**Background**

Builders of small assembly machines need a ready-made three-axis cartesian linear robot for pick and place, screwdriving and dispensing. It stands on the machine bed beside the work. Trays and operators come in from the other three sides. We expect to build 500 a year.

**Goals**

- Working space of at least 300 mm along the bed, 230 mm across it and 140 mm upright.
- Payload of 5 kg, tool included, at full speed.
- Speed of at least 800 mm/s level and 400 mm/s upright, with 8 m/s² on every axis, continuously.
- Repeatability of ±0.05 mm.
- The load must stay up when power fails.
- All axes can be greased with the robot on its bed and its drives left assembled.
- Production cost of at most €3,500, without the control cabinet.

**Constraints**

- Support only from one strip of the bed, 180 mm wide. The strip has two rows of four M6 threads, the rows 129 mm apart and the threads at 150 mm pitch.
- In every position, moving cables included, it stays within 720 mm across, 1,000 mm along the bed and 680 mm high.
- Trays 60 mm high must pass under the arm.
- At most 35 kg, so that two people can lift it on.
- Existing tool plates have two 5 mm dowels, 100 mm apart, and M5 screws 66 mm above and below each dowel.
- The tool needs a 6 mm air line and a four-pole M8 socket at 24 V.
- Servo drives for 200 V motors sit in a separate cabinet. Its cables must unplug at the robot.
- Clean, dry indoor air at 10 to 40 °C, inside a guard. Protective earthing to IEC 60204-1.

---

**One strip of bed, three open sides**

A gantry would carry the cross axis at both ends, but its second rail would stand where the trays come in. So the robot is a cantilever: a flat X module on the strip, a Y arm held at one end, and an upright Z module on the arm.

The X base is 160 mm wide and takes the eight M6 screws through wells beside its rails, with the cover off.

The arm could lie flat or stand on edge. On edge its section is 124 mm high instead of 47 mm, so it bends less under the weight of Z. The price is softness along X.

**Z moves its slider, not its body**

A body that rises carries its motor up with it. The Z motor's top stands at 608 mm with the foot plate at 73 mm. Lowered to the 60 mm tray height and raised 140 mm, the top would reach 608 − 13 + 140 = 735 mm, over the 680 mm limit. The motor leads would also need a third cable chain. I fix the body to the Y slider and let only the tool's slider move. The tool's own coiled leads span that stroke.

**Screw leads and motors**

A belt on a 60 mm pulley circumference gives 1.27 × 2π / 0.06 = 133 N from a 400 W motor. X needs more, so a belt would also need a gearbox. Ball screws do without one.

At 3,000 rpm, 800 mm/s asks for a lead of at least 16 mm and 400 mm/s for 8 mm. I take 16 × 20 screws on X and Y and 12 × 10 on Z.

| Axis | Moving mass with screw and rotor | Force at 8 m/s² | Rated thrust |
|---|---|---|---|
| X | 30.5 kg | 244 N | 2π × 0.9 × 1.27 / 0.02 = 359 N |
| Y | 17 kg | 136 N | 2π × 0.9 × 0.64 / 0.02 = 181 N |
| Z | 18.5 kg | 148 N + 60 N weight | 2π × 0.9 × 0.64 / 0.01 = 362 N |

X therefore gets 400 W and the others 200 W. The motors sit in line with their screws. Folding them back would shorten the modules but add belts and pulleys, and the length fits without that.

A 10 mm lead runs backward under load. Ten kilograms ask 98 × 0.01 / 2π = 0.16 N m, so the Z motor has a spring-applied brake. Brakes for motors of this size hold about 1.3 N m.

**Guides at full reach**

With Y out, Z stands 432 mm from the middle of X. Z with its load is 12.6 kg, and the arm adds about 11 kg at 0.2 m. That makes 53 + 22 = 75 N m. The X rails are 100 mm apart, so each block on one side takes 75 / 0.1 / 2 = 375 N plus its share of the weight. The size 15 blocks are rated 11.4 kN.

Y has low rails, 10 mm high, to keep the arm thin. The Z drive's peak is 1,086 N at the tool face, 99 mm in front of the Y rails' ball tracks. Over rails 84 mm apart that is 640 N a block, with 272 N sideways, against 4.61 kN.

**Screw ends that allow for heat**

Each screw is held by an angular contact pair at the motor end. Over 480 mm and 30 K, steel and aluminium differ by about 0.17 mm, so the tail bearing slides in its bore. X and Y share their blocks, nut brackets, retainers and couplings, which saves set-ups and stock.

**Stopping before the end**

Flat inductive sensors switch 18, 18 and 4 mm before the bumpers. At peak thrust X stops from 1 m/s in 30.5 / (2 × 1,077) = 14.2 mm, plus 1.5 mm of delay. With a bracket 2 kg heavier that becomes 15.1 + 1.5 = 16.6 mm, so 16 mm would be too late. Y comes closer, with 17 / (2 × 543) = 15.7 mm plus 1.5 mm, so its stop has to be tested.

If X coasts, its two urethane bumpers take 15 J. Bumpers like those of Y, 16 mm long and of 90 Shore A, would do so in 7 mm with about 5 kN. That would put 71 × 5,000 / 1,077 = 330 MPa into the bracket, twice its yield. X therefore has its own, 32 mm long and of 80 Shore A, which is about half as stiff. They take the blow in about 14 mm with about 2.5 kN.

**The bracket between X and Y**

The bracket stands on the X slider's wings and leaves a tunnel for the cable chain. Milled from solid it would start as a block of 164 × 124 × 170 mm, or 9.3 kg. At 500 a year a sand casting in A356, heat treated to T6, costs less metal and machine time. Only feet, pad, window and holes are milled. The wall is 9.5 mm thick, and a post behind it makes 24.5 mm where the arm's twist goes down. Six M6 screws hold the arm.

**Sections, sheets and blocks**

- Bases, covers, sliders and boxes are sawn from 6063-T6 extrusions. Base floors get 0.5 mm of stock, which is milled off under the blocks in one set-up with the rail seats. Both hoods share one die.
- Blocks, motor plates and adapter are milled from 6061-T6.
- Retainers, collars and lock nuts are turned from C45.
- Chain carriers and box plates are laser-cut sheet. Only the chain tray and the Z foot plate are aluminium sheet; the rest is steel.
- The X and Y end caps are moulded in ABS.
- Cable clamps are milled from acetal.

Clean air lets me leave the side slots open, without strips or bellows.

**Two chains and their plugs**

The X chain carries power and encoder cables for Y and Z, a signal trunk and the air tube. Its loop rolls at 43 / (2 sin 13.75°) = 90 mm radius. The Y chain rolls at 56 mm, about nine diameters of a 6 mm cable, so the cables must be rated for flexing. Motor leads end in latching plugs, so each module can be tested alone and each chain has its own harness.

Power and signal sockets sit on a box over the X motor. Earth runs from the power socket to studs in the shelf, hood, junction box and cable box, and to the X motor plate.

**Assembly and greasing**

Each screw is built up with its bearings and blocks aside, then lowered onto dowels in the base. The slider follows, and the nut bracket is tightened with the slider at the bearing block, so that the nut finds its place. Motor and cover come next. Y is bolted to its bracket, Z to Y, then chains and boxes are fitted.

For greasing, the X and Y covers draw out at the tail and the Z cover lifts off with the tool removed. The drives stay together.

**Check against the brief**

- Working space: met, 303 × 260 × 160 mm between limit sensors. X has 3 mm to spare, so its switching points must be measured, and the flag shortened if they come early.
- Payload and speed: met by calculation for the drives, 5 kg at 1,000 mm/s level and 500 mm/s upright. The bracket is a miss, as below.
- Acceleration: met by calculation. Y is lowest, at 181 / 17 = 10.6 m/s² before friction, which may take 181 − 136 = 45 N.
- Repeatability: to be tested.
- Load held without power: met by calculation; the brake is tested on each robot.
- Greasing: met only if the X cover has 580 mm of free length at the tail, and the Y cover 495 mm beyond the arm's end. The buyer has yet to confirm this.
- Cost: not costed. It must be priced against €3,500 before release. Shared drive parts, open slots, in-line motors and the casting serve it.
- Strip and threads: met, 160 mm wide, with screw rows 129 mm apart at 150 mm pitch.
- Envelope: met, 643 × 867 × 608 mm. The X chain's loop reaches about 99 mm past the tail. The 133 mm left along the bed must take the cabinet's plugs.
- Tray clearance: met, 70 mm under the foot plate's screws.
- Mass: about 33 kg by estimate, to be weighed.
- Tool pattern, air, M8 socket and unplugging: met, with 5 mm dowel holes 100 mm apart, M5 threads 66 mm above and below, a 6 mm union, four poles and two panel sockets.
- Temperature: met for screw growth, 0.17 mm with 4 mm of bore free. The motors' rating at 40 °C is to be confirmed.
- Earthing: to be tested.

Weak spots, of which the first and the last stay open. The other two are a miss: the bracket is too weak, and the thicker one that it needs is not yet in the model:

- The tool gives an estimated 3.3 µm/N along X with Y out. So 15 N sideways takes up the whole 0.05 mm. This needs testing and smooth ramps, and a stiffer bracket if the tool doesn't settle.
- At the X drive's peak the bracket's fillets see an estimated 71 MPa, and up to twice that under a sudden step. The fatigue limit is about 60 MPa. Rated thrust gives a third of the peak value. Coasting into the bumpers gives about 71 × 2,500 / 1,077 = 165 MPa, which is the yield, and could bring the arm down. So the thickened fillets must be checked against this blow too. The bumpers need a test, as they are twice as long as thick and may bow aside.
- The Z drive's peak gives an estimated 137 MPa at the lower edge of the bracket's pad, against a yield of 165 MPa. That is too little for a casting that holds up the arm, so before release the bracket must be thickened here and at its fillets, within the 2 kg or so left under the weight limit. The Y base stands 2 mm over the bracket's arch and the chain runs 2 mm under it, so the metal has to go behind the wall. How the plugs and cables there make room, and what stress is left, has to be worked out.
- The X coupling carries 3.8 N m at peak and is rated 4 N m. If the maker's shock factor asks for more than these 5%, it must be a size larger.

design.py (build123d, millimetres) builds the pieces and their assembly, and ends with product, the parts list, where each made piece names the folder of its shop programs. Its other words: bodies: what moves as one, the first standing still; joins: how the copies of a body hold; joints: a tree, each at 0 in the pose drawn; stops: copies that meet at the end of a range; loops: pins that close a linkage; couples: gears, screws, belts and cables; cables: drawn only; order: each copy with the way it comes from, and how far; show: about six seconds of the product at work; stands: false if it is held, hung or bolted down; mounted: what a wall, door or bench holds; carries: the load of its use; yearly: how many are made in a year; spec: the ratings, loads, sizes and flows of such a product; drives: what moves each axis; tools: tool points with their payload. Part 1 of 4:

FILE: design.py
"""Three-axis cantilever cartesian robot: a flat X module, a Y arm on edge and an upright Z module, each with a ball screw.

A module's pieces are drawn in its own frame: x across, y along the stroke from the tail to the motor, z up from the
back of its base.
"""
import cmath
import math
from collections import defaultdict, namedtuple
from contextlib import contextmanager
from itertools import accumulate
from types import SimpleNamespace as Sizes

from build123d import *


RIGHT, LEFT, BACK, FRONT, UP, DOWN = (1, 0, 0), (-1, 0, 0), (0, 1, 0), (0, -1, 0), (0, 0, 1), (0, 0, -1)
SIDES = (-1, 1)

# ---------------------------------------------------------------- holes and outlines

PITCH = {3: 0.5, 4: 0.7, 5: 0.8, 6: 1.0}  # ISO metric coarse
CLEAR = {3: 3.4, 4: 4.5, 5: 5.5, 6: 6.6}  # ISO 273, medium
COUNTERBORE = {3: 6, 4: 7.5, 5: 9.5, 6: 10.5}
COUNTERSINK = 8.96  # ISO 10642 M4, 90 degrees
DRILL_POINT = 0.182  # height of a 140 degree point, in diameters
LEAD_IN = 0.4  # chamfer at the mouth of each seat and dowel hole
DOWEL_PRESS, JOURNAL_PRESS = 0.03, 0.006
DOWEL_SLOT = 1
CLINCH = {3: (4.2, 6.3, 1.5), 4: (5.4, 7.9, 2)}  # self-clinching nuts: hole, body, height
WASHER_T = 0.8  # ISO 7089 M4
LUG_T, LUG_BARREL, LUG_LENGTH = 0.75, 3.3, 11  # bare crimp ring terminal M4
SEAT_STOCK = 0.5  # extruded on each face that is milled afterwards

# way: out of the face that the holes enter; points: their mouths; sink: diameter and depth of a counterbore
Holes = namedtuple("Holes", "kind d way points depth through sink")


def tapped(m, way, points, depth, through=False):
    return Holes("tap", m, way, points, depth, through, None)


def reamed(d, way, points, depth, through=False):
    return Holes("ream", d, way, points, depth, through, None)


def dowel_seats(d, way, points, depth, through=False):
    """Reamed under size, so that the dowels stay in this piece."""
    return reamed(d - DOWEL_PRESS, way, points, depth, through)


def hole_and_slot(d, way, points, depth, through=False):
    """Goes over a pair of dowels whose distance may scatter: a reamed hole, and a slot that points at it."""
    return Holes("slot", d, way, points, depth, through, None)


def without_slot(holes):
    return holes._replace(kind="ream", points=holes.points[:1]) if holes.kind == "slot" else holes


def drilled(d, way, points, depth):
    return Holes("drill", d, way, points, depth, True, None)


def screw_holes(m, way, points, depth, sunk=0):
    return Holes("drill", CLEAR[m], way, points, depth, True, (COUNTERBORE[m], sunk) if sunk else None)


def countersunk(way, points, depth):
    return Holes("countersink", CLEAR[4], way, points, depth, True, None)


def pilot(holes):
    """Diameter and depth of the hole that is drilled first."""
    if holes.kind == "tap":
        return holes.d - PITCH[holes.d], holes.depth + 2 * PITCH[holes.d]
    if holes.kind == "ream":
        return round(holes.d) - 0.1, holes.depth + 1
    return holes.d, holes.depth


def row(first, pitch, count):
    return [first + pitch * k for k in range(count)]


def pairs(points):
    """Each point and its image across x = 0."""
    return [(side * p[0], *p[1:]) for p in points for side in SIDES]


def square(half):
    return [(a * half, b * half) for a in SIDES for b in SIDES]


def both(half, middle=()):
    """A whole outline from its right half. A corner is (x, y) or (x, y, radius)."""
    return [*half, *middle, *[(-p[0], *p[1:]) for p in reversed(half)]]


def oblong(x0, x1, y0, y1, radius=0):
    return [(x0, y0, radius), (x1, y0, radius), (x1, y1, radius), (x0, y1, radius)]


def t_slot(face, middle):
    """A slot 5 groove for M4 slot nuts, in a face that looks along +x."""
    side = [(face, 2.5), (face - SLOT_LIP, 2.5), (face - SLOT_LIP, 4.5), (face - 4.5, 4.5), (face - SLOT_DEEP, 3)]
    return [(x, middle - h) for x, h in side] + [(x, middle + h) for x, h in reversed(side)]


def lead_grooves(m):
    # A sensor's lead is pressed in past the lips, which keep it off the screw and the nut bracket; passed toward -x
    groove = both([(1, SEAT_STOCK), (1, -0.5), (1.4, -1), (1.4, -GROOVE_DEEP, 1.2)])
    return [(middle + x, m.floor + z, *radius) for middle in reversed(m.grooves) for x, z, *radius in groove]


def score(face, middle, inward=-0.4):
    """A fine V line along an upright face, passed upward."""
    return [(face, middle - 0.5), (face + inward, middle), (face, middle + 0.5)]


def bent(line, thickness, radius):
    """The section of a sheet whose inner face follows a line that only turns left."""
    ways = [math.atan2(b[1] - a[1], b[0] - a[0]) for a, b in zip(line, line[1:])]
    inner, outer = [], []
    for k, ((x, y), come, go) in enumerate(zip(line, [ways[0], *ways], [*ways, ways[-1]])):
        turn = (go - come) % math.tau
        reach, corner = thickness / math.cos(turn / 2), 0 < k < len(line) - 1
        inner.append((x, y, radius * corner))
        outer.append((x + reach * math.sin(come + turn / 2), y - reach * math.cos(come + turn / 2), (radius + thickness) * corner))
    return outer + inner[::-1]


SLOT_LIP, SLOT_DEEP, GROOVE_DEEP = 1.8, 6.3, 3.2

# ---------------------------------------------------------------- bought drive parts

Guide = namedtuple("Guide", "rail_w rail_h waist pitch screw hole head sink height gap width length steel along across deep")
GUIDE_15 = Guide(15, 15, 11, 60, 4, 4.5, 7.5, 5.3, 28, 4.3, 34, 61.4, 39.4, 26, 26, 5)
GUIDE_15_LOW = Guide(15, 10, 12.6, 40, 3, 3.5, 6, 4.5, 16, 4, 32, 42.1, 26.7, 20, 25, 4)
Bearing = namedtuple("Bearing", "bore outside width ring")  # ring: outside of the inner ring
Circlip = namedtuple("Circlip", "groove thick lug back hole wide gap")  # DIN 471
# Urethane, two at each end of a stroke, of 90 Shore A, but of 80 on X; x: from the middle. Squeezed by 14, which the slider
# has room for, the long pair takes the 15 J of X coasting at full speed, with 2.5 kN; the small pair takes the 2.3 J of Z in 2.5.
Bumper = namedtuple("Bumper", "d length x")

# The screw, its nut and its ends: 16 x 20 on X and Y, 12 x 10 on Z. Lengths run from the shoulder at the fixed bearings.
BIG = Sizes(
    d=16, lead=20, nut=32, nut_length=35, flange=51, flats=35, flange_t=10, nut_circle=42,
    fixed=Bearing(12, 28, 8, 17.1), tail=Bearing(10, 26, 8, 15.1), clip=Circlip(9.6, 1, 3.3, 1.8, 1.5, 3, 2.4),
    journal=36, thread=14, end=10, end_length=15, lip=4, lip_bore=23, spigot=2.5,
    retainer=41, retainer_t=4, retainer_bore=22, retainer_circle=35, collar=17, collar_length=7,
    lock=22, lock_flats=19, lock_length=9, coupling_at=38, coupling_length=36, motor_at=91,
    bracket_half=23.5, bracket_top=18, bracket_bottom=18.5, bracket_screws=19.5, bumper=Bumper(16, 16, 9.5),
)
SMALL = Sizes(
    d=12, lead=10, nut=24, nut_length=30, flange=40, flats=30, flange_t=8, nut_circle=32,
    fixed=Bearing(8, 22, 7, 12.5), tail=Bearing(8, 22, 7, 12.5), clip=Circlip(7.6, 0.8, 3.2, 1.5, 1.2, 2.4, 1.8),
    journal=26, thread=9, end=6, end_length=11, lip=4, lip_bore=18, spigot=1.5,
    retainer=38, retainer_t=3, retainer_bore=17, retainer_circle=29, collar=12, collar_length=5,
    lock=16, lock_flats=13, lock_length=6, coupling_at=26.5, coupling_length=32, motor_at=68,
    bracket_half=19, bracket_top=16, bracket_bottom=15, bracket_screws=15, bumper=Bumper(10, 6, 11),
)
FINE_PITCH, SET_SCREW = 1, 4  # of the lock nuts
RETAINER_GAP = 0.5  # stays under the flange, so that the spigot squeezes the outer rings
FIT_PLAY = 0.04  # off each spigot that slides into an H7 bore
AXIS_HEIGHT = 22  # of each screw over the floor of its base
BRACKET_LENGTH = 36
COUPLING_D, COUPLING_HUB, COUPLING_SCREW, COUPLING_SEAT = 30, 11, 10.5, 3.5
BUMPER_STUD = 6
X_BUMPER = Bumper(16, 32, BIG.bumper.x)  # longer and softer than that of Y, to spare the XY bracket
SENSOR_W, SENSOR_L, SENSOR_H, SENSOR_FOOT, SENSOR_SCREW = 8, 23, 7.4, 3.5, 11
BUSH_D, BUSH_PRESS, BUSH_BORE, BUSH_LENGTH = 12, 0.4, 8, 8  # slit; a sensor or its plug passes the hole before the bush goes in
SENSOR_OUT, SENSOR_GAP, SENSOR_FREE = 5, 1.2, 4.5  # beside the nut bracket; under the flag; between a sensor and the channel's wall
HOME_BEFORE = 50  # how far before the bumpers the flag stands over the home sensor

# Servo motors: 60 frame, pilot 50, four 5.5 holes on a 70 circle, shaft 14 x 30. Lengths: flange, then the ends of front
# housing, stator, rear housing and encoder cover. half, flat: half the width of the body and of a side. leads: where
# the power, encoder and brake cables leave that side, and their diameters.
MOTOR_FRAME, MOTOR_PILOT, MOTOR_PILOT_T, MOTOR_SHAFT, MOTOR_SHAFT_LENGTH, MOTOR_SEAT = 60, 50, 3, 14, 30, 5  # MOTOR_SEAT: flange under the screw heads
MOTOR_SCREWS = square(70 / 2 / math.sqrt(2))
Motor = namedtuple("Motor", "flange front stator rear end half flat side leads")
X_MOTOR = Motor(10, 20, 80, 95, 125, 30, 24, LEFT, [(0, 88, 6), (0, 110, 6)])
Y_MOTOR = Motor(10, 45, 71, 88, 129, 27, 17, LEFT, [(0, 56, 6), (0, 77, 6)])
Z_MOTOR = Motor(5, 37, 61, 77, 111, 29.5, 13.5, RIGHT, [(4, 72, 6), (4, 87, 6), (4, 29, 3)])
MOTOR_WINDOW = Sizes(start=95, end=124, half=12, depth=2)  # sunk panel in the Y motor's encoder cover
MOTOR_NOTCH = Sizes(beside=7, d=6, depth=2.5)  # for the screws of the Z motor's encoder cover
MOTOR_GLAND = 2  # how far a cable's bush stands out
TORQUE, OVERLOAD, MOTOR_RPM, SCREW_EFFICIENCY = {"X": 1.27, "Y": 0.64, "Z": 0.64}, 3, 3000, 0.9  # rated N m; peak over rated


def seat_depth(drive):
    return 2 * drive.fixed.width + drive.spigot - RETAINER_GAP


def nut_screws(drive):
    r = drive.nut_circle / 2
    return [(a * r * math.cos(math.radians(30)), b * r / 2) for a in SIDES for b in SIDES]


def retainer_screws(drive):
    return square(drive.retainer_circle / 2 / math.sqrt(2))


def retainer_holes(drive):
    return screw_holes(3, BACK, [(x, drive.retainer_t, z) for x, z in retainer_screws(drive)], drive.retainer_t)


def lock_nut_hole(drive):
    return tapped(3, UP, [(0, drive.lock_length / 2, drive.lock / 2)], drive.lock / 2 - drive.fixed.bore / 2 + 0.3, True)


def bracket_holes(drive):
    side = -1 if drive is BIG else 1
    return Sizes(
        nut=tapped(4, FRONT, [(x, -BRACKET_LENGTH / 2, z) for x, z in nut_screws(drive)], drive.flange_t + 1),
        top=tapped(4, UP, pairs([(drive.bracket_screws, y, drive.bracket_top) for y in (1, 12)]), drive.flange_t),
        flag=tapped(3, (side, 0, 0), [(side * drive.bracket_half, y, FLAG_HOLE_Z) for y in FLAG_HOLES], 4.8),
    )


# Sensor flag, drawn beside a face at x = 0, with the screw's axis at z = 0
FLAG_T, FLAG_LENGTH, FLAG_HOLES, FLAG_HOLE_Z = 1, 32, (-9, 9), -3  # it covers a limit sensor until the bumpers are squeezed
FLAG_KNEE = SENSOR_H + SENSOR_GAP + FLAG_T - AXIS_HEIGHT
FLAG_LINE = [(FLAG_T, 1), (FLAG_T, FLAG_KNEE), (8, FLAG_KNEE)]

# Bearing block and tail block of X and Y, about the screw's axis. Each stands on the milled floor on two dowels
BLOCK_TOP, BLOCK_HALF, BLOCK_FOOT_HALF, FOOT_T, BUMPER_Z, BLOCK_DOWEL_X, BLOCK_DOWEL_DEEP = 31, 21, 32, 8, 22, 15.5, 6
BLOCK_LENGTH = BIG.lip + seat_depth(BIG)
FOOT_TOP = FOOT_T - AXIS_HEIGHT
BLOCK_HOLES = Sizes(
    feet=screw_holes(5, UP, pairs([(26.5, y, FOOT_TOP) for y in (6, BLOCK_LENGTH - 6)]), FOOT_T),
    dowels=hole_and_slot(4, DOWN, pairs([(BLOCK_DOWEL_X, 6, -AXIS_HEIGHT)]), BLOCK_DOWEL_DEEP),
    cover=tapped(4, UP, pairs([(16.5, 6, BLOCK_TOP)]), 10),
    retainer=tapped(3, BACK, [(x, BLOCK_LENGTH, z) for x, z in retainer_screws(BIG)], 7),
    bumpers=tapped(4, FRONT, pairs([(BIG.bumper.x, 0, BUMPER_Z)]), 7),
)
TAIL_HALF, TAIL_T, TAIL_LENGTH, TAIL_INSET = 27, 16, 30, 4
TAIL_HOLES = Sizes(
    feet=screw_holes(6, UP, pairs([(BLOCK_DOWEL_X, 23, FOOT_TOP)]), FOOT_T),
    dowels=hole_and_slot(4, DOWN, pairs([(BLOCK_DOWEL_X, TAIL_T / 2, -AXIS_HEIGHT)]), BLOCK_DOWEL_DEEP),
    cover=tapped(4, UP, pairs([(21.5, TAIL_T / 2, BLOCK_TOP)]), 10),
    bumpers=tapped(4, BACK, pairs([(BIG.bumper.x, TAIL_T, BUMPER_Z)]), 7),
)

# ---------------------------------------------------------------- the three modules
# floor, ledge, seat, side, top: heights of the base's floor, the rail ledges, the rail seats, its side walls and the cover.
# pad: the part of the floor that is milled with the rail seats. at: where the slider's middle stands. notches: in the
# slider's tail and motor end, as (half width, depth). overrun: how far before the bumpers a limit sensor switches. With
# 5 kg, screw and rotor, X stops 30.5 kg from 1 m/s with 1077 N in 14.2, Y 17 kg with 543 N in 15.7, and Z 18.5 kg from
# 0.5 m/s in 2.3; sensor and drive answer in 1.5 ms.

COVER_T, PLATE_T = 2, 8
DATUM_W, DATUM_H = 2, 2  # the rib under each slider, against which the guide blocks of one rail lie
X = Sizes(
    name="X", drive=BIG, guide=GUIDE_15, motor=X_MOTOR, length=596, half=80, floor=25, ledge=38.5, side=66, top=95,
    offset=0, rails=(-50, 50), rail_start=15, rail_length=520, blocks=33, tail=19, tail_face=19 + TAIL_T, pad=(-33, 33),
    at=443, slider=130, deck=78, wing=(67.5, 80), wing_top=93, notches=((29.5, 27), (23.5, 32)), cover_start=16,
    overrun=18, grooves=(-35,), frame=Location(),
)
Y = Sizes(
    name="Y", drive=BIG, guide=GUIDE_15_LOW, motor=Y_MOTOR, length=495, half=62, floor=9, ledge=35.5, side=47, top=64,
    offset=0, rails=(-42, 42), rail_start=16, rail_length=420, blocks=30, tail=0, tail_face=TAIL_T, pad=(-32.5, 32.5),
    at=155, slider=140, deck=56.5, wing=(53, 62), wing_top=66, notches=((29.5, 24), (23.5, 52)), cover_start=0,
    overrun=18, grooves=(-35,), frame=Location(Plane((510, 482, 207), x_dir=UP, z_dir=FRONT)),
)
ADAPTER_T, Z_FOOT = 10, 76
Z = Sizes(  # its wings, the tool's face, stand 1.8 over the heads of the cover's screws
    name="Z", drive=SMALL, guide=GUIDE_15, motor=Z_MOTOR, length=368, half=45, floor=5, ledge=16.5, side=37, top=58,
    offset=-19, rails=(22,), rail_start=25, rail_length=320, blocks=38, tail=0, tail_face=19, pad=(-29, 11.5),
    at=123, slider=150, deck=52.5, wing=(45, 55), wing_top=62, notches=((0, 0), (0, 0)), cover_start=0,
    overrun=4, grooves=(-8.5, -4),  # for the long lead and the home sensor's
    frame=Location(Plane((Y.frame.position.X - Y.at, Y.frame.position.Y - Y.wing_top - ADAPTER_T, Z_FOOT), x_dir=RIGHT, z_dir=FRONT)),
)
Z_HOUSING_LENGTH, Z_PLATE_T = 41, 12
X.motor_face, Y.motor_face, Z.motor_face = X.length + PLATE_T, Y.length + PLATE_T, Z.length + Z_HOUSING_LENGTH + Z_PLATE_T
for m in (X, Y, Z):
    m.axis = m.floor + AXIS_HEIGHT
    m.raw_floor = m.floor + SEAT_STOCK
    m.under = m.axis + m.drive.bracket_top  # the slider's underside
    m.seat = m.under - m.guide.height
    m.datum = m.rails[-1] - m.guide.width / 2
    m.shoulder = m.motor_face - m.drive.motor_at
    m.block = m.shoulder - m.drive.lip
    m.thread = m.shoulder - m.tail_face + TAIL_INSET
    m.bumper = X_BUMPER if m is X else m.drive.bumper
    m.first = m.tail_face + m.bumper.length + m.slider / 2 - m.notches[0][1]  # the slider's middle at either bumper
    m.last = m.block - m.bumper.length - m.slider / 2 + m.notches[1][1]
    m.sensor_side = -1 if m.drive is BIG else 1
    m.sensor_x = m.offset + m.sensor_side * (m.drive.bracket_half + SENSOR_OUT)
    m.sensors = (m.first + m.overrun - FLAG_LENGTH / 2, m.last - HOME_BEFORE, m.last - m.overrun + FLAG_LENGTH / 2)
CHANNEL = BIG.bracket_half + SENSOR_OUT + SENSOR_W / 2 + SENSOR_FREE  # half the width between the walls of X and Y


def rail_holes(m):
    """Along a rail, from its start."""
    count = (m.rail_length - 12) // m.guide.pitch + 1
    return row((m.rail_length - (count - 1) * m.guide.pitch) / 2, m.guide.pitch, count)


def rail_taps(m, depth, through):
    return tapped(m.guide.screw, UP, [(x, m.rail_start + y, m.seat) for x in m.rails for y in rail_holes(m)], depth, through)


def rail_seats(m):
    """Each milled seat from x to x: the rail lies against the inner shoulder."""
    spare = 0.5 if m is X else 1.5
    return [sorted((x - math.copysign(m.guide.rail_w / 2, x), x + math.copysign(m.guide.rail_w / 2 + spare, x))) for x in m.rails]


def sensor_taps(m, wall):
    return tapped(3, UP, [(m.sensor_x, y + SENSOR_SCREW, m.floor) for y in m.sensors], wall, True)


def below(holes, y, z):
    """The mouths under those holes, for a piece that stands at y, on a face at z."""
    return [(p[0], p[1] + y, z) for p in holes.points]


def block_dowels(m):
    return dowel_seats(4, UP, below(BLOCK_HOLES.dowels, m.block, m.floor) + below(TAIL_HOLES.dowels, m.tail, m.floor), BLOCK_DOWEL_DEEP)


def datum_rib(m):
    """As extruded; passed toward +x."""
    left, right = m.datum - DATUM_W - SEAT_STOCK, m.datum + SEAT_STOCK
    return [(left, m.under - SEAT_STOCK), (left, m.under - DATUM_H), (right, m.under - DATUM_H), (right, m.under - SEAT_STOCK)]


def slider_holes(m, sunk, bracket_sunk):
    g, thick = m.guide, m.deck - m.under
    blocks = [(x + a * g.across / 2, end * m.blocks + b * g.along / 2, m.deck) for x in m.rails for end in SIDES for a in SIDES for b in SIDES]
    nut = [(m.offset + x, y, m.deck) for x, y, _ in bracket_holes(m.drive).top.points]
    return dict(blocks=screw_holes(g.screw, UP, blocks, thick, sunk), bracket=screw_holes(4, UP, nut, thick, bracket_sunk))


def plate_holes(m, screws, dowels):
    return Sizes(
        screws=screw_holes(4, BACK, [(x, PLATE_T, z) for x, z in screws], PLATE_T, 4.5),
        dowels=hole_and_slot(4, BACK, [(x, PLATE_T, z) for x, z in dowels], PLATE_T, True),
        motor=tapped(5, BACK, [(x, PLATE_T, m.axis + z) for x, z in MOTOR_SCREWS], PLATE_T, True),
        leads=drilled(BUSH_D, BACK, [(-40, PLATE_T, m.ledge + 8)], PLATE_T),
    )


# X module
X_SLOTS, X_WALL, X_WEB, X_FLOOR_T, X_FOOT_T, X_VOID_TOP = (23.5, 43), 70.5, BLOCK_DOWEL_X, 7, 7, 29
X_SECTION = both([
    (X.half - 0.5, 0, 1), (X.half - 0.5, 9.5), (X.half, 10), *t_slot(X.half, X_SLOTS[0]), *t_slot(X.half, X_SLOTS[1]),
    (X.half, X.side - 3, 1), (X.half - 3, X.side, 1), (X_WALL, X.side, 0.5), (X_WALL, X.ledge, 1), (CHANNEL, X.ledge, 0.5), (CHANNEL, X.raw_floor, 0.5),
], lead_grooves(X))
X_VOIDS = [oblong(a, b, low, high, 2) for a, b, low, high in (
    (-71, -41, X_FOOT_T, X_VOID_TOP), (-37, -20, 4, X.floor - X_FLOOR_T), (-11, 11, 4, X.floor - X_FLOOR_T), (20, 37, 4, X.floor - X_FLOOR_T),
    (41, 71, X_FOOT_T, X_VOID_TOP))]
X_PORTS, X_DOWELS, X_CAP_SCREWS = pairs([(X_WEB, 8), (44, 33), (65, 33.5)]), pairs([(53, 33)]), pairs([(X_WEB, 7), (X_WEB, 20)])
# The base is located by two 6 H7 holes, and bolted down by eight M6: from above, through wells beside the rails, or from below
X_MOUNTS, X_MOUNT_DOWELS = pairs([(64.5, y) for y in row(48, 150, 4)]), [(60, 23), (60, 573)]
X_BASE_HOLES = Sizes(
    rails=rail_taps(X, 8, True),
    block=tapped(5, UP, below(BLOCK_HOLES.feet, X.block, X.floor), X_FLOOR_T, True),
    tail=tapped(6, UP, below(TAIL_HOLES.feet, X.tail, X.floor), 13),
    supports=block_dowels(X),
    wells=drilled(COUNTERBORE[6], UP, [(x, y, X.ledge) for x, y in X_MOUNTS], X.ledge - X_VOID_TOP + 1),
    mounts=screw_holes(6, DOWN, [(x, y, 0) for x, y in X_MOUNTS], X_FOOT_T),
    bed=reamed(6, DOWN, [(x, y, 0) for x, y in X_MOUNT_DOWELS], X_FOOT_T, True),
    sensors=sensor_taps(X, X_FLOOR_T),
    foot=tapped(6, DOWN, pairs([(60, y, 0) for y in row(73, 150, 4)]), X_FOOT_T, True),
    plate=tapped(4, BACK, [(x, X.length, z) for x, z in X_PORTS], 10),
    dowels=dowel_seats(4, BACK, [(x, X.length, z) for x, z in X_DOWELS], 7),
    cap=tapped(3, FRONT, [(x, 0, z) for x, z in X_CAP_SCREWS], 8),
)
X_ROOF = [(66.5, 83, 1.5), (37.5, 94.4), (36.5, 94), (34, 94), (33, X.top)]
X_COVER_T = 3  # sinks its screws, over which the chain rolls
X_COVER_SECTION = both([(37.5, X.top - X_COVER_T), (64.5, 81.6), (64.5, 79.5), (66.5, 79.5), *X_ROOF])
TRAY_T, TRAY_STUDS = 2, [(0, y) for y in row(165, 165, 3)]
TRAY_OUTLINE, TRAY_HOLES = oblong(-31, 43, 150, 508, 3), drilled(3, UP, [(x, y, TRAY_T) for x, y in TRAY_STUDS], TRAY_T)
# The cover lies on four spacers that are screwed into the blocks. The last takes no screw, as it is under the chain's cables
X_POSTS = below(TAIL_HOLES.cover, X.tail, X.top) + below(BLOCK_HOLES.cover, X.block, X.top)
X_COVER_HOLES = Sizes(
    screws=countersunk(UP, X_POSTS[:-1], X_COVER_T),
    tray=screw_holes(3, UP, [(x, y, X.top) for x, y in TRAY_STUDS], X_COVER_T),
)
X_SPACER, SPACER_THREAD = X.top - X_COVER_T - X.axis - BLOCK_TOP, 8
X_SLIDER_SECTION = both([
    (69, X.under - SEAT_STOCK), (69, X.side + 1.5), (X.wing[1], X.side + 1.5, 0.5), (X.wing[1], X.wing_top + SEAT_STOCK),
    (X.wing[0], X.wing_top + SEAT_STOCK), (X.wing[0], X.deck)]) + datum_rib(X)
WING_SCREWS, WING_DOWELS = pairs([(73.5, -48), (73.5, 57)]), pairs([(73.5, -37)])
X_SLIDER_HOLES = Sizes(
    **slider_holes(X, 5.5, 5.5),
    wings=tapped(6, UP, [(x, y, X.wing_top) for x, y in WING_SCREWS], 12),
    dowels=dowel_seats(6, UP, [(x, y, X.wing_top) for x, y in WING_DOWELS], 9),
    right=tapped(3, RIGHT, [(X.half, y, 82) for y in (-21, 21)], 6),
    left=tapped(3, LEFT, [(-X.half, y, 82) for y in (-21, 21)], 6),
)
X_PLATE_OUTLINE = both([(X.half + 1, 0, 3), (X.half + 1, 77, 3), (40, X.top, 3)])
X_PLATE_HOLES = plate_holes(X, X_PORTS, X_DOWELS)
SHELF_SCREWS, EARTH_SCREW = pairs([(41, 63), (41, 84)]), (-62, 56)
X_PLATE_HOLES.shelf = tapped(4, BACK, [(x, PLATE_T, z) for x, z in (*SHELF_SCREWS, EARTH_SCREW)], PLATE_T, True)

# End caps: a shallow tray with a crowned, ribbed boss. Depths run from the end of the base.
CAP_WALL, CAP_DRAFT, CAP_FILLET = 2.5, 1, 0.6
X_CAP = Sizes(
    tray=both([(X.half, 0, 5), (X.half, X.side - 2.5, 1), (X.half - 3, X.side + 0.5, 1)]), tray_depth=6, step=X.side + 0.5,
    lean=3,  # of the boss's lower edges over the side slots, where the mould's halves shut on each other
    boss=both([(68, 26, 3), (68, 83, 3), (37.5, 95, 1), (36.5, 94.2), (34, 94.2), (33, X.top + 0.5)]),
    room=both([(65.5, 28.5, 1), (65.5, 81.2, 1), (36.5, 92, 1)]), depth=11.5, crown=2, half=68,
    ribs=row(42, 9.5, 5), rib_w=3.5, rib_depth=1.6, notch_w=9, notch_top=27, seat=2,
)

# Y module
Y_SLOT, Y_WALL, Y_LEDGE_EDGE = 24, 59, 33
Y_SECTION = both([
    (Y.half, 0, 1), *score(Y.half, 10), *t_slot(Y.half, Y_SLOT), *score(Y.half, 39), (Y.half, Y.side, 1), (Y_WALL, Y.side, 0.5), (Y_WALL, Y.ledge, 0.5),
    (Y_LEDGE_EDGE, Y.ledge, 0.5), (Y_LEDGE_EDGE, 28, 1), (CHANNEL, 24, 1), (CHANNEL, Y.raw_floor, 0.5)], lead_grooves(Y))
Y_VOIDS = [oblong(a, b, Y.floor, 26, 2) for a, b in ((-52.5, -41), (41, 52.5))]
Y_PORTS, Y_DOWELS = pairs([(56, 5), (55, 31.5)]), pairs([(46.5, 4.5)])
Y_CAP_SCREW = (-58, 14.5)
ARM_BOLTS, ARM_DOWELS = [(x, y) for y in (437, 480) for x in row(-46.5, 46.5, 3)], pairs([(22, 461)])
Y_BASE_HOLES = Sizes(
    rails=rail_taps(Y, 7, True),
    block=tapped(5, UP, below(BLOCK_HOLES.feet, Y.block, Y.floor), Y.floor, True),
    tail=tapped(6, UP, below(TAIL_HOLES.feet, Y.tail, Y.floor), Y.floor, True),
    supports=block_dowels(Y),
    sensors=sensor_taps(Y, Y.floor),
    bolts=tapped(6, DOWN, [(x, y, 0) for x, y in ARM_BOLTS], Y.floor, True),
    pins=hole_and_slot(6, DOWN, [(x, y, 0) for x, y in ARM_DOWELS], Y.floor, True),
    plate=tapped(4, BACK, [(x, Y.length, z) for x, z in Y_PORTS], 10),
    dowels=dowel_seats(4, BACK, [(x, Y.length, z) for x, z in Y_DOWELS], 7),
    cap=tapped(3, FRONT, [(Y_CAP_SCREW[0], 0, Y_CAP_SCREW[1])], 8),
)
Y_COVER_PORTS = pairs([(36, 60.4)])
Y_COVER_SECTION = both([(33, Y.top - COVER_T), (33, 57.6, 1), (39, 57.6, 1), (39, 60.8), (52, 58.1, 0.5), (52, 60.2, 0.8), (33.5, Y.top)])
Y_COVER_HOLES = Sizes(
    screws=screw_holes(4, UP, below(TAIL_HOLES.cover, Y.tail, Y.top), COVER_T),
    ports=tapped(3, BACK, [(x, Y.length, z) for x, z in Y_COVER_PORTS], 7),
)
Y_CREST_HALF, Y_CREST = 15, Y.top - COVER_T - 1.5  # widens the faces that meet the bumpers
Y_SLIDER_SECTION = both([  # its edge is set back where it passes the junction box
    (60.5, Y.under - SEAT_STOCK), (60.5, Y.under + 2.5), (Y.wing[1], Y.under + 4), (Y.wing[1], Y.wing_top + SEAT_STOCK),
    (Y.wing[0], Y.wing_top + SEAT_STOCK), (Y.wing[0], Y.deck), (Y_CREST_HALF, Y.deck, 0.5), (Y_CREST_HALF, Y_CREST, 0.5)]) + datum_rib(Y)
WING_MIDDLE = sum(Y.wing) / 2
ADAPTER_SCREWS, ADAPTER_SPARES = (pairs([(WING_MIDDLE, end * y) for end in SIDES]) for y in (60, 49))
Y_SLIDER_HOLES = Sizes(
    **slider_holes(Y, 3, 4),
    wings=tapped(4, UP, [(x, y, Y.wing_top) for x, y in ADAPTER_SCREWS + ADAPTER_SPARES], 9),
    dowels=dowel_seats(4, UP, pairs([(WING_MIDDLE, 0, Y.wing_top)]), 7),
)
Y_PLATE_OUTLINE = oblong(-61, 61, 0, Y.top + 1, 2)
Y_PLATE_HOLES = plate_holes(Y, Y_PORTS, Y_DOWELS)
Y_PLATE_HOLES.cover = screw_holes(3, BACK, [(x, PLATE_T, z) for x, z in Y_COVER_PORTS], PLATE_T, 4)
Y_CAP_ROOM = both([(56, 17.5), (56, 29.5), (61, 29.5), (61, 50, 2), (52.7, 59.2, 1), (34, Y.top - CAP_WALL)])[:-1]
Y_CAP = Sizes(
    rim=both([
        (63.5, 0, 5), (63.5, Y_SLOT - 4), (58.5, Y_SLOT - 4), (58.5, Y_SLOT + 3), (63.5, Y_SLOT + 3), (63.5, 51, 4), (54, 61.5, 2), (34, Y.top)]),
    room=[(61, 2.5, 2.5), (61, 17.5), *Y_CAP_ROOM, (-56, 20), (-52.5, 17), (-52.5, 9, 5), (-61, 9), (-61, 2.5, 2.5)],
    depth=10.5, crown=4, half=63.5, ribs=row(27.5, 9, 3), rib_w=4.5, rib_depth=1.2,
    tab=[(-27, -4, 1), (27, -4, 1), (27, 16, 4), (-27, 16, 4)], tab_t=3, tab_draft=0.6, head=8.6, seat=1.5,
)

# Adapter between the Y slider and the Z base, in the Y slider's frame
ADAPTER_OUTLINE = oblong(-63, 63, -Y.slider / 2, Y.slider / 2, 2)
ADAPTER_RELIEFS, ADAPTER_RELIEF = [(-41.5, -3), (3, 41.5)], 1
ADAPTER_NOTCH, ADAPTER_NOTCH_DEEP = (33, 17), 3  # half width and length; passes over the Y cap's tab
COLUMN_SCREWS, COLUMN_DOWELS = pairs([(50, -36), (50, 36)]), pairs([(48, 15)])
ADAPTER_HOLES = Sizes(
    wings=screw_holes(4, UP, [(x, y, ADAPTER_T) for x, y in ADAPTER_SCREWS], ADAPTER_T, 5.5),
    spares=screw_holes(4, UP, [(x, y, ADAPTER_T) for x, y in ADAPTER_SPARES + pairs([(26, -49), (26, 49)])], ADAPTER_T, 5.5),
    dowels=hole_and_slot(4, DOWN, pairs([(WING_MIDDLE, 0, 0)]), ADAPTER_T, True),
    column=screw_holes(5, DOWN, [(x, y, 0) for x, y in COLUMN_SCREWS], ADAPTER_T, 5.5),
    plumb=hole_and_slot(4, UP, [(x, y, ADAPTER_T) for x, y in COLUMN_DOWELS], ADAPTER_T, True),
)

# Z module: screw and rail lie side by side
Z_WALL, Z_BOSS, Z_SCORES = 41.5, 10, (12, 19, 26)
Z_SIDE = [(Z.half, 0, 1.5), *[p for z in Z_SCORES for p in score(Z.half, z)], (Z.half, Z.side, 0.8), (Z_WALL, Z.side, 0.5), (Z_WALL, Z_BOSS, 0.5)]
Z_SECTION = both(Z_SIDE, [(31, Z_BOSS), (31, Z.ledge), (12, Z.ledge), (12, Z.raw_floor), *lead_grooves(Z), (-30, Z.raw_floor, 0.5), (-30, Z_BOSS, 0.5)])
Z_PORTS = [(-39, 5.5), (22, 8), (39, 5.5)]
Z_BLOCK_LENGTH = SMALL.lip + seat_depth(SMALL)
Z_BACK_SCREWS, Z_BACK_DOWELS = [(-22, 14.5), (-14, 14.5), (-14, 4.5), (4, 4.5)], [(-22, 4.5), (4, 14.5)]  # under each of the two blocks
HANGER_HEIGHTS, HANGER_T = (393.5, 411), 4
COLUMN_AT, COLUMN_DOWEL_OUT, Z_LEADS, Z_SUNK_TO = Y.frame.position.Z - Z_FOOT, 5.5, (5, 341), Z.last + 26
Z_BASE_HOLES = Sizes(
    rails=rail_taps(Z, 8, False),
    sensors=sensor_taps(Z, Z.floor),
    blocks=screw_holes(4, DOWN, [(x, start + y, 0) for start in (Z.tail, Z.block) for x, y in Z_BACK_SCREWS], Z.floor),
    supports=dowel_seats(4, UP, [(x, start + y, Z.floor) for start in (Z.tail, Z.block) for x, y in Z_BACK_DOWELS], Z.floor, True),
    adapter=tapped(5, DOWN, [(-y, COLUMN_AT + x, 0) for x, y in COLUMN_SCREWS], Z_BOSS, True),
    plumb=dowel_seats(4, UP, [(-y, COLUMN_AT + x, Z.floor) for x, y in COLUMN_DOWELS], Z.floor, True),
    hanger=tapped(4, DOWN, pairs([(36, z - Z_FOOT, 0) for z in HANGER_HEIGHTS]), Z_BOSS, True),
    leads=drilled(BUSH_D, DOWN, [(*Z_LEADS, 0)], Z.floor),
    top=tapped(4, BACK, [(x, Z.length, z) for x, z in Z_PORTS], 10),
    bottom=tapped(4, FRONT, [(x, 0, z) for x, z in Z_PORTS], 10),
)
Z_UNDER_COVER, Z_COVER_LENGTH, Z_COVER_SCREWS, Z_BUMPER_Z = Z.top - COVER_T, Z.length + Z_HOUSING_LENGTH, (9, 404), 47.7
Z_COVER_SECTION = both([(30.8, Z_UNDER_COVER), (42, 53.4), (42, 50.5), (44, 50.5), (44, 55, 1), (31, Z.top)])
Z_COVER_HOLES = Sizes(screws=screw_holes(4, UP, pairs([(19, y, Z.top) for y in Z_COVER_SCREWS]), COVER_T))
Z_SLIDER_SECTION = both([
    (40, Z.under - SEAT_STOCK), (40, Z.side + 1.5), (Z.wing[1], Z.side + 1.5, 0.5), (Z.wing[1], Z.wing_top + SEAT_STOCK),
    (Z.wing[0], Z.wing_top + SEAT_STOCK), (Z.wing[0], 49.5), (41, 49.5), (41, Z.deck, 0.5)]) + datum_rib(Z)
TOOL_X, TOOL_HOLES = 50, row(-66, 33, 5)
Z_SLIDER_HOLES = Sizes(
    **slider_holes(Z, 4, 4),
    tool=tapped(5, UP, [(x, y, Z.wing_top) for x, y in pairs([(TOOL_X, y) for y in TOOL_HOLES if y]) if (x, y) != (TOOL_X, 33)], 10),
    dowels=reamed(5, UP, pairs([(TOOL_X, 0, Z.wing_top)]), 8),
    side=tapped(3, RIGHT, [(Z.wing[1], y, 48) for y in (-58, -11, 55)], 6),
)
Z_CROWN = [(40.5, 52.5), (30, Z_UNDER_COVER), (-30, Z_UNDER_COVER), (-40.5, 52.5)]
Z_BLOCK_OUTLINE = [(-27.5, Z.floor), (9.5, Z.floor), (9.5, 19, 6.5), (40.5, 19), *Z_CROWN, (-40.5, 12.5), (-27.5, 12.5, 6.5)]
Z_SOLE_HOLES = dict(
    back=tapped(4, DOWN, [(x, y, Z.floor) for x, y in Z_BACK_SCREWS], 8),
    dowels=hole_and_slot(4, DOWN, [(x, y, Z.floor) for x, y in Z_BACK_DOWELS], BLOCK_DOWEL_DEEP),
)
Z_BLOCK_HOLES = Sizes(
    **Z_SOLE_HOLES,
    retainer=tapped(3, BACK, [(Z.offset + x, Z_BLOCK_LENGTH, Z.axis + z) for x, z in retainer_screws(SMALL)], 7),
    bumpers=tapped(4, FRONT, pairs([(SMALL.bumper.x, 0, Z_BUMPER_Z)]), 7),
)
Z_TAIL_HOLES = Sizes(
    **Z_SOLE_HOLES,
    bumpers=tapped(4, BACK, pairs([(SMALL.bumper.x, Z.tail_face, Z_BUMPER_Z)]), 7),
    cover=tapped(4, UP, pairs([(19, Z_COVER_SCREWS[0], Z_UNDER_COVER)]), 8),
)
Z_HOUSING_OUTLINE = both([(Z.half - 0.5, 0, 1.5), (Z.half - 0.5, 33), (40.5, 37, 8.5), *Z_CROWN[:2]])
Z_WINDOW, Z_WINDOW_FLOOR = oblong(Z.offset - 10, Z.offset + 15, 3, 24, 4.5), Z.axis + 9  # for the keys of coupling and lock nut
Z_PLATE_SCREWS, Z_PLATE_DOWELS = [(x, z) for x in (17, 35) for z in (18, 38)], [(-4, 5), (26, 46)]
Z_HOUSING_HOLES = Sizes(
    base=screw_holes(4, BACK, [(x, Z_HOUSING_LENGTH, z) for x, z in Z_PORTS], Z_HOUSING_LENGTH, 4.5),
    plate=tapped(4, BACK, [(x, Z_HOUSING_LENGTH, z) for x, z in Z_PLATE_SCREWS], 10),
    dowels=dowel_seats(4, BACK, [(x, Z_HOUSING_LENGTH, z) for x, z in Z_PLATE_DOWELS], 7),
    cover=tapped(4, UP, pairs([(19, Z_COVER_SCREWS[1] - Z.length, Z_UNDER_COVER)]), 7),
)
Z_PLATE_OUTLINE, Z_PLATE_PILOT, Z_PLATE_BORE = oblong(-49, 46, -3, Z.top + 1, 3), MOTOR_PILOT_T + 0.5, 34
Z_PLATE_HOLES = Sizes(
    screws=screw_holes(4, BACK, [(x, Z_PLATE_T, z) for x, z in Z_PLATE_SCREWS], Z_PLATE_T, 4.5),
    motor=tapped(5, BACK, [(Z.offset + x, Z_PLATE_T, Z.axis + z) for x, z in MOTOR_SCREWS], Z_PLATE_T, True),
    dowels=hole_and_slot(4, FRONT, [(x, 0, z) for x, z in Z_PLATE_DOWELS], 6.5),
)
Z_FOOT_T, Z_FOOT_OUTLINE = 3, both([(Z.half, 0, 2), (Z.half, 55.5, 3), (31, Z.top + 0.5)])

# ---------------------------------------------------------------- XY bracket, about the middle of the X slider's top

BRACKET = Sizes(
    front=-59, parting=50, rear=65, draft=1, foot_stock=4, pad_stock=2, height=50, fillet=3, front_fillet=4, post_fillet=5,
    wall=40.5, pad=Y.frame.position.Y - X.at, pad_from=14, top=170.5, relief=(-31, 31), relief_depth=2,
    rib=-61, rib_t=7, rib_top=140, post=(-14, 63), post_top=149, window=oblong(-54, -23, 55, 75, 6), spot=12, spot_depth=1.5,
)
BRACKET_ARCH = both([
    (54, 41, 5), (54, 20, 8), (64, -BRACKET.foot_stock), (82, -BRACKET.foot_stock), (82, BRACKET.height, 6)])
BRACKET_WALL = [(-80, 42), (80, 42), (80, BRACKET.top, 5), (0, BRACKET.top, 5), (-20, 161, 5), (-80, 161, 5)]
ARM_SPOTS, ARM_PINS = ([(Y.frame.position.X - y, Y.frame.position.Z - X.wing_top + x) for x, y in points] for points in (ARM_BOLTS, ARM_DOWELS))
# Behind the wall stands a post, 24.5 thick with it, which takes the arm's twist down to the arch
BRACKET_POST = oblong(*BRACKET.post, BRACKET.height - 6, BRACKET.post_top, 4)
ON_POST = [(x, z) for x, z in ARM_SPOTS if x < BRACKET.post[1] and z < BRACKET.post_top]
PLUG_FOOT_HOLES, PLUG_BRACKET_AT = pairs([(6, 12)]), (-42, 112)  # on the plug bracket's foot; its corner on the wall's back
LEAD_TIE_AT = (12, BRACKET.rear, (BRACKET.window[0][1] + BRACKET.window[2][1]) / 2)  # holds the Y sensors' leads over the X chain


def arm_bolts(face, spots):
    return Holes("drill", CLEAR[6], BACK, [(x, face, z) for x, z in spots], face - BRACKET.pad, True, (BRACKET.spot, BRACKET.spot_depth))


BRACKET_HOLES = Sizes(
    feet=screw_holes(6, UP, [(x, y, BRACKET.height) for x, y in WING_SCREWS], BRACKET.height, BRACKET.height - 40),
    dowels=hole_and_slot(6, DOWN, [(x, y, 0) for x, y in WING_DOWELS], 9),
    wall_bolts=arm_bolts(BRACKET.parting, [spot for spot in ARM_SPOTS if spot not in ON_POST]),
    post_bolts=arm_bolts(BRACKET.rear, ON_POST),
    plugs=tapped(3, BACK, [(PLUG_BRACKET_AT[0] + x, BRACKET.parting, PLUG_BRACKET_AT[1] - y) for x, y in PLUG_FOOT_HOLES], BRACKET.parting - BRACKET.wall, True),
    tie=tapped(3, BACK, [LEAD_TIE_AT], 7),
    pins=dowel_seats(6, FRONT, [(x, BRACKET.pad, z) for x, z in ARM_PINS], 8),
)

# ---------------------------------------------------------------- chains, boxes and their sheets

SHEET_T, SHEET_R = 2, 2
LINK_PITCH, LINK_H, LINK_WALL, LINK_PIN, LINK_BAR, LINK_PLAY = 43, 34, 8, 14, 3, 0.3  # crossbars in one piece with the links
LINK_SAG = 0.5  # degrees that a pin gives backward
END_LENGTH, END_BASE, END_BASE_T, END_CHEEK, END_HEIGHT, END_SPACER = 53, 19, 3.5, 8, 17.5, 5  # END_HEIGHT: pin over the seat

BRIDGE_TOP, BRIDGE_KNEE, BRIDGE_FOOT, BRIDGE_SLOPE = X.top + 0.5, 79, 36, 25
BRIDGE_FLAT = X.half - (BRIDGE_TOP - BRIDGE_KNEE) / math.tan(math.radians(BRIDGE_SLOPE))
BRIDGE_LINE = both([(X.half, BRIDGE_FOOT), (X.half, BRIDGE_KNEE), (BRIDGE_FLAT, BRIDGE_TOP)])
BRIDGE_AT, BRIDGE_HALF, BRIDGE_TIP, BRIDGE_TAPER, BRIDGE_SCREWS = 564, 31, 23, 76, (-16, 16)
# A key reaches the motor's clamp screw in the coupling through the left leg
BRIDGE_KEY = drilled(5, LEFT, [(-X.half - SHEET_T, X.shoulder + BIG.coupling_at + BIG.coupling_length - COUPLING_HUB / 2 - BRIDGE_AT, 70.5)], SHEET_T)

DECK = Y.frame.position.Z + Y.half + SHEET_T  # top of the junction floor
SLOT_Y = Y.frame.position.Y - Y_SLOT
CHAIN_X, CHAIN_Y = 9, 461  # the middle of each chain

# Cable clamps, one behind each end of a chain: two like halves, with a shoulder at each side that takes a screw head or
# holds a nut. Over the studs in the junction box lies a flat bar, on which the nuts turn freely. lanes: place and
# diameter of each cable
CLAMP_T, CLAMP_TRAP, CLAMP_END, CLAMP_SQUEEZE = 10, 3.7, 4, 0.1  # CLAMP_TRAP, CLAMP_END: from a screw to the shoulder's wall, and to the end
CABLE_D, SENSORS_D, BRAKE_D, LEAD_D = 6, 4, 3, 2.4
X_CLAMP = Sizes(
    name="X cable clamp", height=END_SPACER + END_HEIGHT, shoulder=17.5, screws=(-25, 25), at=(CHAIN_X, 487),
    lanes=[(x, CABLE_D) for x in row(-17.5, 7, 6)])
Y_CLAMP = Sizes(
    name="Y cable clamp", height=END_HEIGHT, shoulder=10, screws=(-22, 22), at=(142, CHAIN_Y),
    lanes=[*[(x, CABLE_D) for x in row(-15, 7.5, 4)], (15, BRAKE_D)])
Y_CLAMP_BAR = Sizes(**{**vars(Y_CLAMP), "name": "Y clamp bar", "height": Y_CLAMP.shoulder})


def clamp_outline(clamp):
    return oblong(clamp.screws[0] - CLAMP_END, clamp.screws[1] + CLAMP_END, -CLAMP_T / 2, CLAMP_T / 2, 2)


def groove_depth(d):
    return round((1 - CLAMP_SQUEEZE) * d / 2, 2)


def clamp_holes(clamp):
    return screw_holes(4, UP, [(x, 0, clamp.shoulder) for x in clamp.screws], clamp.shoulder)


# Latching plugs of 4.2 pitch, as on the servo motors' leads, by their number of ways; no two kinds fit each other. The
# socket snaps into a panel from its cable's side; lengths run from that face of the panel
BRAKE_PLUG, POWER_PLUG, SENSOR_PLUG, ENCODER_PLUG = 2, 4, 6, 9
CONTACTS, CONTACT_PITCH = {BRAKE_PLUG: (1, 2), POWER_PLUG: (2, 2), SENSOR_PLUG: (2, 3), ENCODER_PLUG: (3, 3)}, 4.2
PLUG_SIZE = Sizes(rear=14, floor=2, mouth=10, end=23, wall=0.9, play=0.1, barb=0.6, key=1.5)
# Bulkheads for the tool's lines: a push-in union for 6 mm tube, and an M8 socket (IEC 61076-2-104)
Bulkhead = namedtuple("Bulkhead", "d pitch flats head nose thread back bore nut")
AIR_UNION, TOOL_SOCKET = Bulkhead(14, 1, 17, 5, 12, 10, 14, 6, 4), Bulkhead(8, 0.5, 10, 3, 10, 8, 10, 5, 2.5)


def socket_halves(ways, grow=0):
    return [count * CONTACT_PITCH / 2 + 1.7 + grow for count in CONTACTS[ways]]

def cut_out(ways, x, y, turned=False, thickness=SHEET_T):
    """The window for a socket whose latch lies toward y, or toward x if it is turned. A thicker panel takes the catches' second step."""
    a, b = socket_halves(ways, 0.15)
    a, b = (a + PLUG_SIZE.barb * (thickness - SHEET_T), b)[::-1 if turned else 1]
    return oblong(x - a, x + a, y - b, y + b)


def bulkhead_hole(size):
    return size.d + 0.2


# Plug bracket: one in the junction box for the Z motor's cables, one behind the XY bracket for the Y motor's. The
# sockets' face is y = 0, and the foot lies on z = 0
PLUG_BRACKET_HALF, PLUG_BRACKET_H, PLUG_FOOT, PLUG_BRACKET_SOCKETS = 12, 51, 18, {POWER_PLUG: 19, ENCODER_PLUG: 38}
PLUG_BRACKET_HOLES = screw_holes(3, UP, [(x, y, SHEET_T) for x, y in PLUG_FOOT_HOLES], SHEET_T)
JUNCTION_PLUGS = Pos(79, 482) * Rot(0, 0, -155)

# Cable box, behind Z: x = 0 on the chain's middle, y from its mouth.
BOX_LENGTH, BOX_H, BOX_FRONT, BOX_BACK, BOX_WALL, BOX_STEP = 90, 72, -51, 41, 2, 45
BOX_GROOVES = [(28, 31), (21, 24), (11, 14)]
BOX_SECTION = [
    (BOX_FRONT, 0, 2), (BOX_BACK, 0, 2), (BOX_BACK, BOX_H, 2), (-45, BOX_H, 1.5), (-45, 60), (-44, 60), (-44, BOX_STEP), (BOX_FRONT, BOX_STEP, 1),
    *[p for low, high in BOX_GROOVES for p in ((BOX_FRONT, high, 0.5), (-47, high), (-47, low), (BOX_FRONT, low, 0.5))]]
BOX_ROOM = [
    (-34, BOX_WALL), (31, BOX_WALL), (31, 10, 3), (39, 10), (39, 62), (31, 62, 3), (31, BOX_H - BOX_WALL), (-34, BOX_H - BOX_WALL),
    (-34, 62, 3), (-42, 62), (-42, 43), (-44, 43), (-44, 10), (-34, 10, 3)]
BOX_PORTS = [(x, z) for x in (-38, 35) for z in (6, 66)]
BOX_OUTLINE = [(BOX_FRONT, 0, 4), (BOX_BACK, 0, 4), (BOX_BACK, BOX_H, 4), (-45.5, BOX_H, 4), (-45.5, BOX_STEP + 1), (BOX_FRONT, BOX_STEP + 1, 3)]
BOX_MOUTH = [BOX_OUTLINE[0], (-31, 0), (-31, 39, 3), (31, 39, 3), (31, 0), *BOX_OUTLINE[1:]]
BOX_CLAMP, BOX_PIN = 42, 19  # BOX_PIN: the chain's pin before the mouth
BOX_SOCKETS, BOX_SOCKET_Z = {POWER_PLUG: -26, ENCODER_PLUG: -7, SENSOR_PLUG: 12, BRAKE_PLUG: 26}, 57  # in the mouth plate
BOX_EARTH = (-36, 44)  # the earth stud in the mouth plate
BOX_AIR, BOX_TOOL = (BOX_BACK, 73, 22), (BOX_BACK, 36, 46)
GROMMET, PLUG = Sizes(hole=20, bore=15, outside=25), Sizes(hole=25, bore=19, outside=31)
BOX_AT = (308, CHAIN_Y, 376)
HANGER_SCREWS = (8, 44)

# headings: of each link as it stands; resting: links that never leave the tray; step, most: a pin's bend in the loop and
# at its stop; shoulder: how far a link's plate ends before the next pin
X_CHAIN = Sizes(
    name="X", width=80, shoulder=10, start=(CHAIN_X, 515, BRIDGE_TOP + SHEET_T + END_HEIGHT), way=FRONT, holes=[(41, -20), (41, 20)],
    end=(CHAIN_X, SLOT_Y - 41, DECK + END_SPACER + END_HEIGHT), resting=8, step=27.5, most=34,
    headings=[17, 44, 73, 99, 131, 155, 176, 177.5, 178, 180.5, 182, 185],
)
Y_CHAIN = Sizes(
    name="Y", width=60, shoulder=14, start=(203, CHAIN_Y, DECK + END_HEIGHT), way=RIGHT, holes=[(30, CHAIN_Y - SLOT_Y), (46, CHAIN_Y - SLOT_Y)],
    end=(BOX_AT[0] + BOX_PIN, CHAIN_Y, BOX_AT[2] + BOX_WALL + END_HEIGHT), resting=1, step=45, most=62,
    headings=[0, 0, 0, 0, 36, 93, 147, 166, 175],
)
BOX_HOLES = Sizes(
    floor=screw_holes(4, DOWN, [(-side, along - BOX_PIN, 0) for along, side in Y_CHAIN.holes], BOX_WALL),
    clamp=screw_holes(4, DOWN, [(x, BOX_CLAMP, 0) for x in Y_CLAMP.screws], BOX_WALL),
    air=drilled(bulkhead_hole(AIR_UNION), RIGHT, [BOX_AIR], BOX_WALL),
    tool=drilled(bulkhead_hole(TOOL_SOCKET), RIGHT, [BOX_TOOL], BOX_WALL),
    hanger=tapped(4, LEFT, [(BOX_FRONT, y, z - BOX_AT[2]) for y in HANGER_SCREWS for z in HANGER_HEIGHTS], 7, True),
    mouth=tapped(3, FRONT, [(x, 0, z) for x, z in BOX_PORTS], 7),
    lid=tapped(3, BACK, [(x, BOX_LENGTH, z) for x, z in BOX_PORTS], 7),
)
MOUTH_WINDOWS = [cut_out(ways, x, BOX_SOCKET_Z) for ways, x in BOX_SOCKETS.items()]
MOUTH_STUD = drilled(4, UP, [(*BOX_EARTH, SHEET_T)], SHEET_T)
BRIDGE_STUDS = drilled(4, DOWN, [(CHAIN_X + across, X_CHAIN.start[1] + along - BRIDGE_AT, BRIDGE_TOP) for along, across in X_CHAIN.holes], SHEET_T)

# The hanger lies on the back of the Z base, in that module's x and y; it is notched for the sensors' leads.
HANGER_LOW, HANGER_TOP, HANGER_NOTCH = 379 - Z_FOOT, 416 - Z_FOOT, 9
HANGER_OUTLINE = [
    (-100, HANGER_LOW, 5), (43, HANGER_LOW, 5), (43, HANGER_TOP, 5),
    *[(Z_LEADS[0] + x, y, r) for x, y, r in both([(HANGER_NOTCH, HANGER_TOP, 2), (HANGER_NOTCH, Z_LEADS[1] - HANGER_NOTCH, 4)])], (-100, HANGER_TOP, 5)]
HANGER_FRONT = [(BOX_AT[0] - y - Z.frame.position.X, z - Z_FOOT) for y in HANGER_SCREWS for z in HANGER_HEIGHTS]

# Junction box: the hood runs along y of its own frame, which is the robot's +x; its x is the robot's -y.
HOOD_AT, HOOD_LENGTH, HOOD_HALF, HOOD_H, HOOD_WALL = (52, 479, DECK), 122, 50, 67, 2
HOOD_PORTS, HOOD_SCREWS, HOOD_SCREW_Z = pairs([(43.5, 61)]), (6, 116), 6
HOOD_SIDE = [(HOOD_HALF - HOOD_WALL, 0), (HOOD_HALF, 0), *score(HOOD_HALF, 10), *score(HOOD_HALF, 48), (HOOD_HALF, HOOD_H, 3)]
HOOD_SECTION = both([(39.5, HOOD_H - HOOD_WALL), (39.5, 57, 3), (HOOD_HALF - HOOD_WALL, 57), *HOOD_SIDE])
HOOD_HOLES = Sizes(
    plugs=drilled(PLUG.hole, UP, [(23, 84, HOOD_H), (-7, 48, HOOD_H)], HOOD_WALL),
    front=screw_holes(3, RIGHT, [(HOOD_HALF, y, HOOD_SCREW_Z) for y in HOOD_SCREWS], HOOD_WALL),
    rear=screw_holes(3, LEFT, [(-HOOD_HALF, y, HOOD_SCREW_Z) for y in HOOD_SCREWS], HOOD_WALL),
    left=tapped(3, FRONT, [(x, 0, z) for x, z in HOOD_PORTS], 7),
    right=tapped(3, BACK, [(x, HOOD_LENGTH, z) for x, z in HOOD_PORTS], 7),
)
# Its end plates, seen from the robot's right
HOOD_CORNERS = [(HOOD_HALF, HOOD_H, 3), (-HOOD_HALF, HOOD_H, 3)]
RIGHT_PLATE = [(-HOOD_HALF, 27, 1), (13, 27, 3), (13, 0), (HOOD_HALF, 0), (HOOD_HALF, 21), (62, 21, 2), (62, 37, 2), (HOOD_HALF, 37), *HOOD_CORNERS]
RIGHT_PLUG, RIGHT_TIE = (3, 46), (56, 29)
RIGHT_PLATE_HOLES = [(CLEAR[3], [*HOOD_PORTS, RIGHT_TIE]), (PLUG.hole, [RIGHT_PLUG])]
# The left plate is slotted from below, so that it drops over the laid cables; its grommet is slit
LEFT_GROMMET, LEFT_SLOT = (35, 29), 13
LEFT_KEYHOLE = both([(LEFT_SLOT / 2, -LEFT_GROMMET[1], 0), (LEFT_SLOT / 2, -GROMMET.hole / 2, 0), (GROMMET.hole / 2, -GROMMET.hole / 2, 0), (GROMMET.hole / 2, GROMMET.hole / 2, GROMMET.hole / 2 - 0.5)])
LEFT_PLATE = [(-HOOD_HALF, 0), *[(LEFT_GROMMET[0] + x, LEFT_GROMMET[1] + z, r) for x, z, r in reversed(LEFT_KEYHOLE)], (HOOD_HALF, 0), *HOOD_CORNERS]
SLEEVE_LENGTH = 10  # on the brake's lead
TIE_MOUNT, TIE_MOUNT_H, TIE_MOUNT_FLOOR, TIE_SLOT_AT, TIE_SLOT_H = 12, 6, 2, 4.4, 1.4

# Junction floor, in the robot's x and y: shelf for the X chain, floor with two flanges, tongue under the Y chain
FLANGE_IN = HOOD_HALF - HOOD_WALL - SHEET_T
FLOOR_FRONT, FLOOR_REAR, FLANGE_H = HOOD_AT[1] - FLANGE_IN + SHEET_R, HOOD_AT[1] + FLANGE_IN - SHEET_R, 12
FLOOR_FLANGES = ((HOOD_AT[0] + 0.5, 186.5), (HOOD_AT[0] + 0.5, HOOD_AT[0] + HOOD_LENGTH - 0.5))  # front, rear
FLOOR_OUTLINE = [
    (-30, FLOOR_FRONT, 4), (425, FLOOR_FRONT, 4), (425, 491, 4), (178, 491, 4), (178, FLOOR_REAR), (46, FLOOR_REAR), (46, 498, 3), (-30, 498, 4)]
BOARD_AT, BOARD_L, BOARD_W, BOARD_T, BOARD_STANDOFF = (130, 505), 84, 34, 1.6, 8
BOARD_HOLES, BOARD_HOLE = [(a * 38, b * 13) for a in SIDES for b in SIDES], 3.2
BOARD_SENSORS, BOARD_Z, BOARD_TRUNK, BOARD_BRAKE = [(x, -11.5) for x in row(-27.5, 11, 3)], (15, -11.5), (-12, 11.5), (26, 11.5)  # headers
HEADER_H = 7  # JST XH
FLOOR_GROMMET, FLOOR_SCREW = (70, 508), (90, SLOT_Y)
FLOOR_X_END = [(CHAIN_X + across, SLOT_Y) for _, across in X_CHAIN.holes]
FLOOR_Y_END = [(Y_CHAIN.start[0] - along, SLOT_Y) for along, _ in Y_CHAIN.holes]
FLOOR_BOARD = [(BOARD_AT[0] + x, BOARD_AT[1] + y) for x, y in BOARD_HOLES]
FLOOR_TOOLING = (390, SLOT_Y)  # under the Y chain; holds the tongue down while its edges are broken
FLOOR_HOLES = [(CLEAR[4], [*FLOOR_X_END, *FLOOR_Y_END, FLOOR_SCREW, FLOOR_TOOLING]), (CLEAR[3], FLOOR_BOARD), (GROMMET.hole, [FLOOR_GROMMET])]
FLOOR_EARTH = (60, 460)  # the earth stud
TIE_X = 182
FLOOR_PRESSED = Sizes(  # for clinch nuts and studs, from the side of the nuts' bodies and the studs' heads
    x_clamp=drilled(CLINCH[4][0], DOWN, [(X_CLAMP.at[0] + x, X_CLAMP.at[1], -SHEET_T) for x in X_CLAMP.screws], SHEET_T),
    y_clamp=drilled(4, DOWN, [(Y_CLAMP.at[0], Y_CLAMP.at[1] + y, -SHEET_T) for y in Y_CLAMP.screws], SHEET_T),
    plugs=drilled(3, DOWN, [tuple((JUNCTION_PLUGS * Pos(x, y, -SHEET_T)).position) for x, y in PLUG_FOOT_HOLES], SHEET_T),
    earth=drilled(4, DOWN, [(*FLOOR_EARTH, -SHEET_T)], SHEET_T),
    front=drilled(CLINCH[3][0], BACK, [(x, HOOD_AT[1] - FLANGE_IN, HOOD_SCREW_Z) for x in (*[HOOD_AT[0] + y for y in HOOD_SCREWS], TIE_X)], SHEET_T),
    rear=drilled(CLINCH[3][0], FRONT, [(HOOD_AT[0] + y, HOOD_AT[1] + FLANGE_IN, HOOD_SCREW_Z) for y in HOOD_SCREWS], SHEET_T),
)

# Socket box, over the X motor: a shelf on the motor plate, a panel behind it, and a hood of the junction hood's section that
# lifts off. x = 0 in the hood's middle, y from its front, z from the top of the shelf
BASE_BOX_AT, BASE_BOX_LENGTH, BASE_SCREW_Z, BASE_SCREWS = (-11, 612, BRIDGE_TOP + SHEET_T + 1), 140, 8, (12, 122)
BASE_CLAMP, BASE_EARTH, BASE_EARTH_HOLE, HOOD_EARTH = (13, 6), (4, 92), (-6, 22), (20, 70)
BASE_SOCKET_X, BASE_SOCKETS = -27.5, {SENSOR_PLUG: 26, POWER_PLUG: 46, ENCODER_PLUG: 68}  # for the X module's own leads
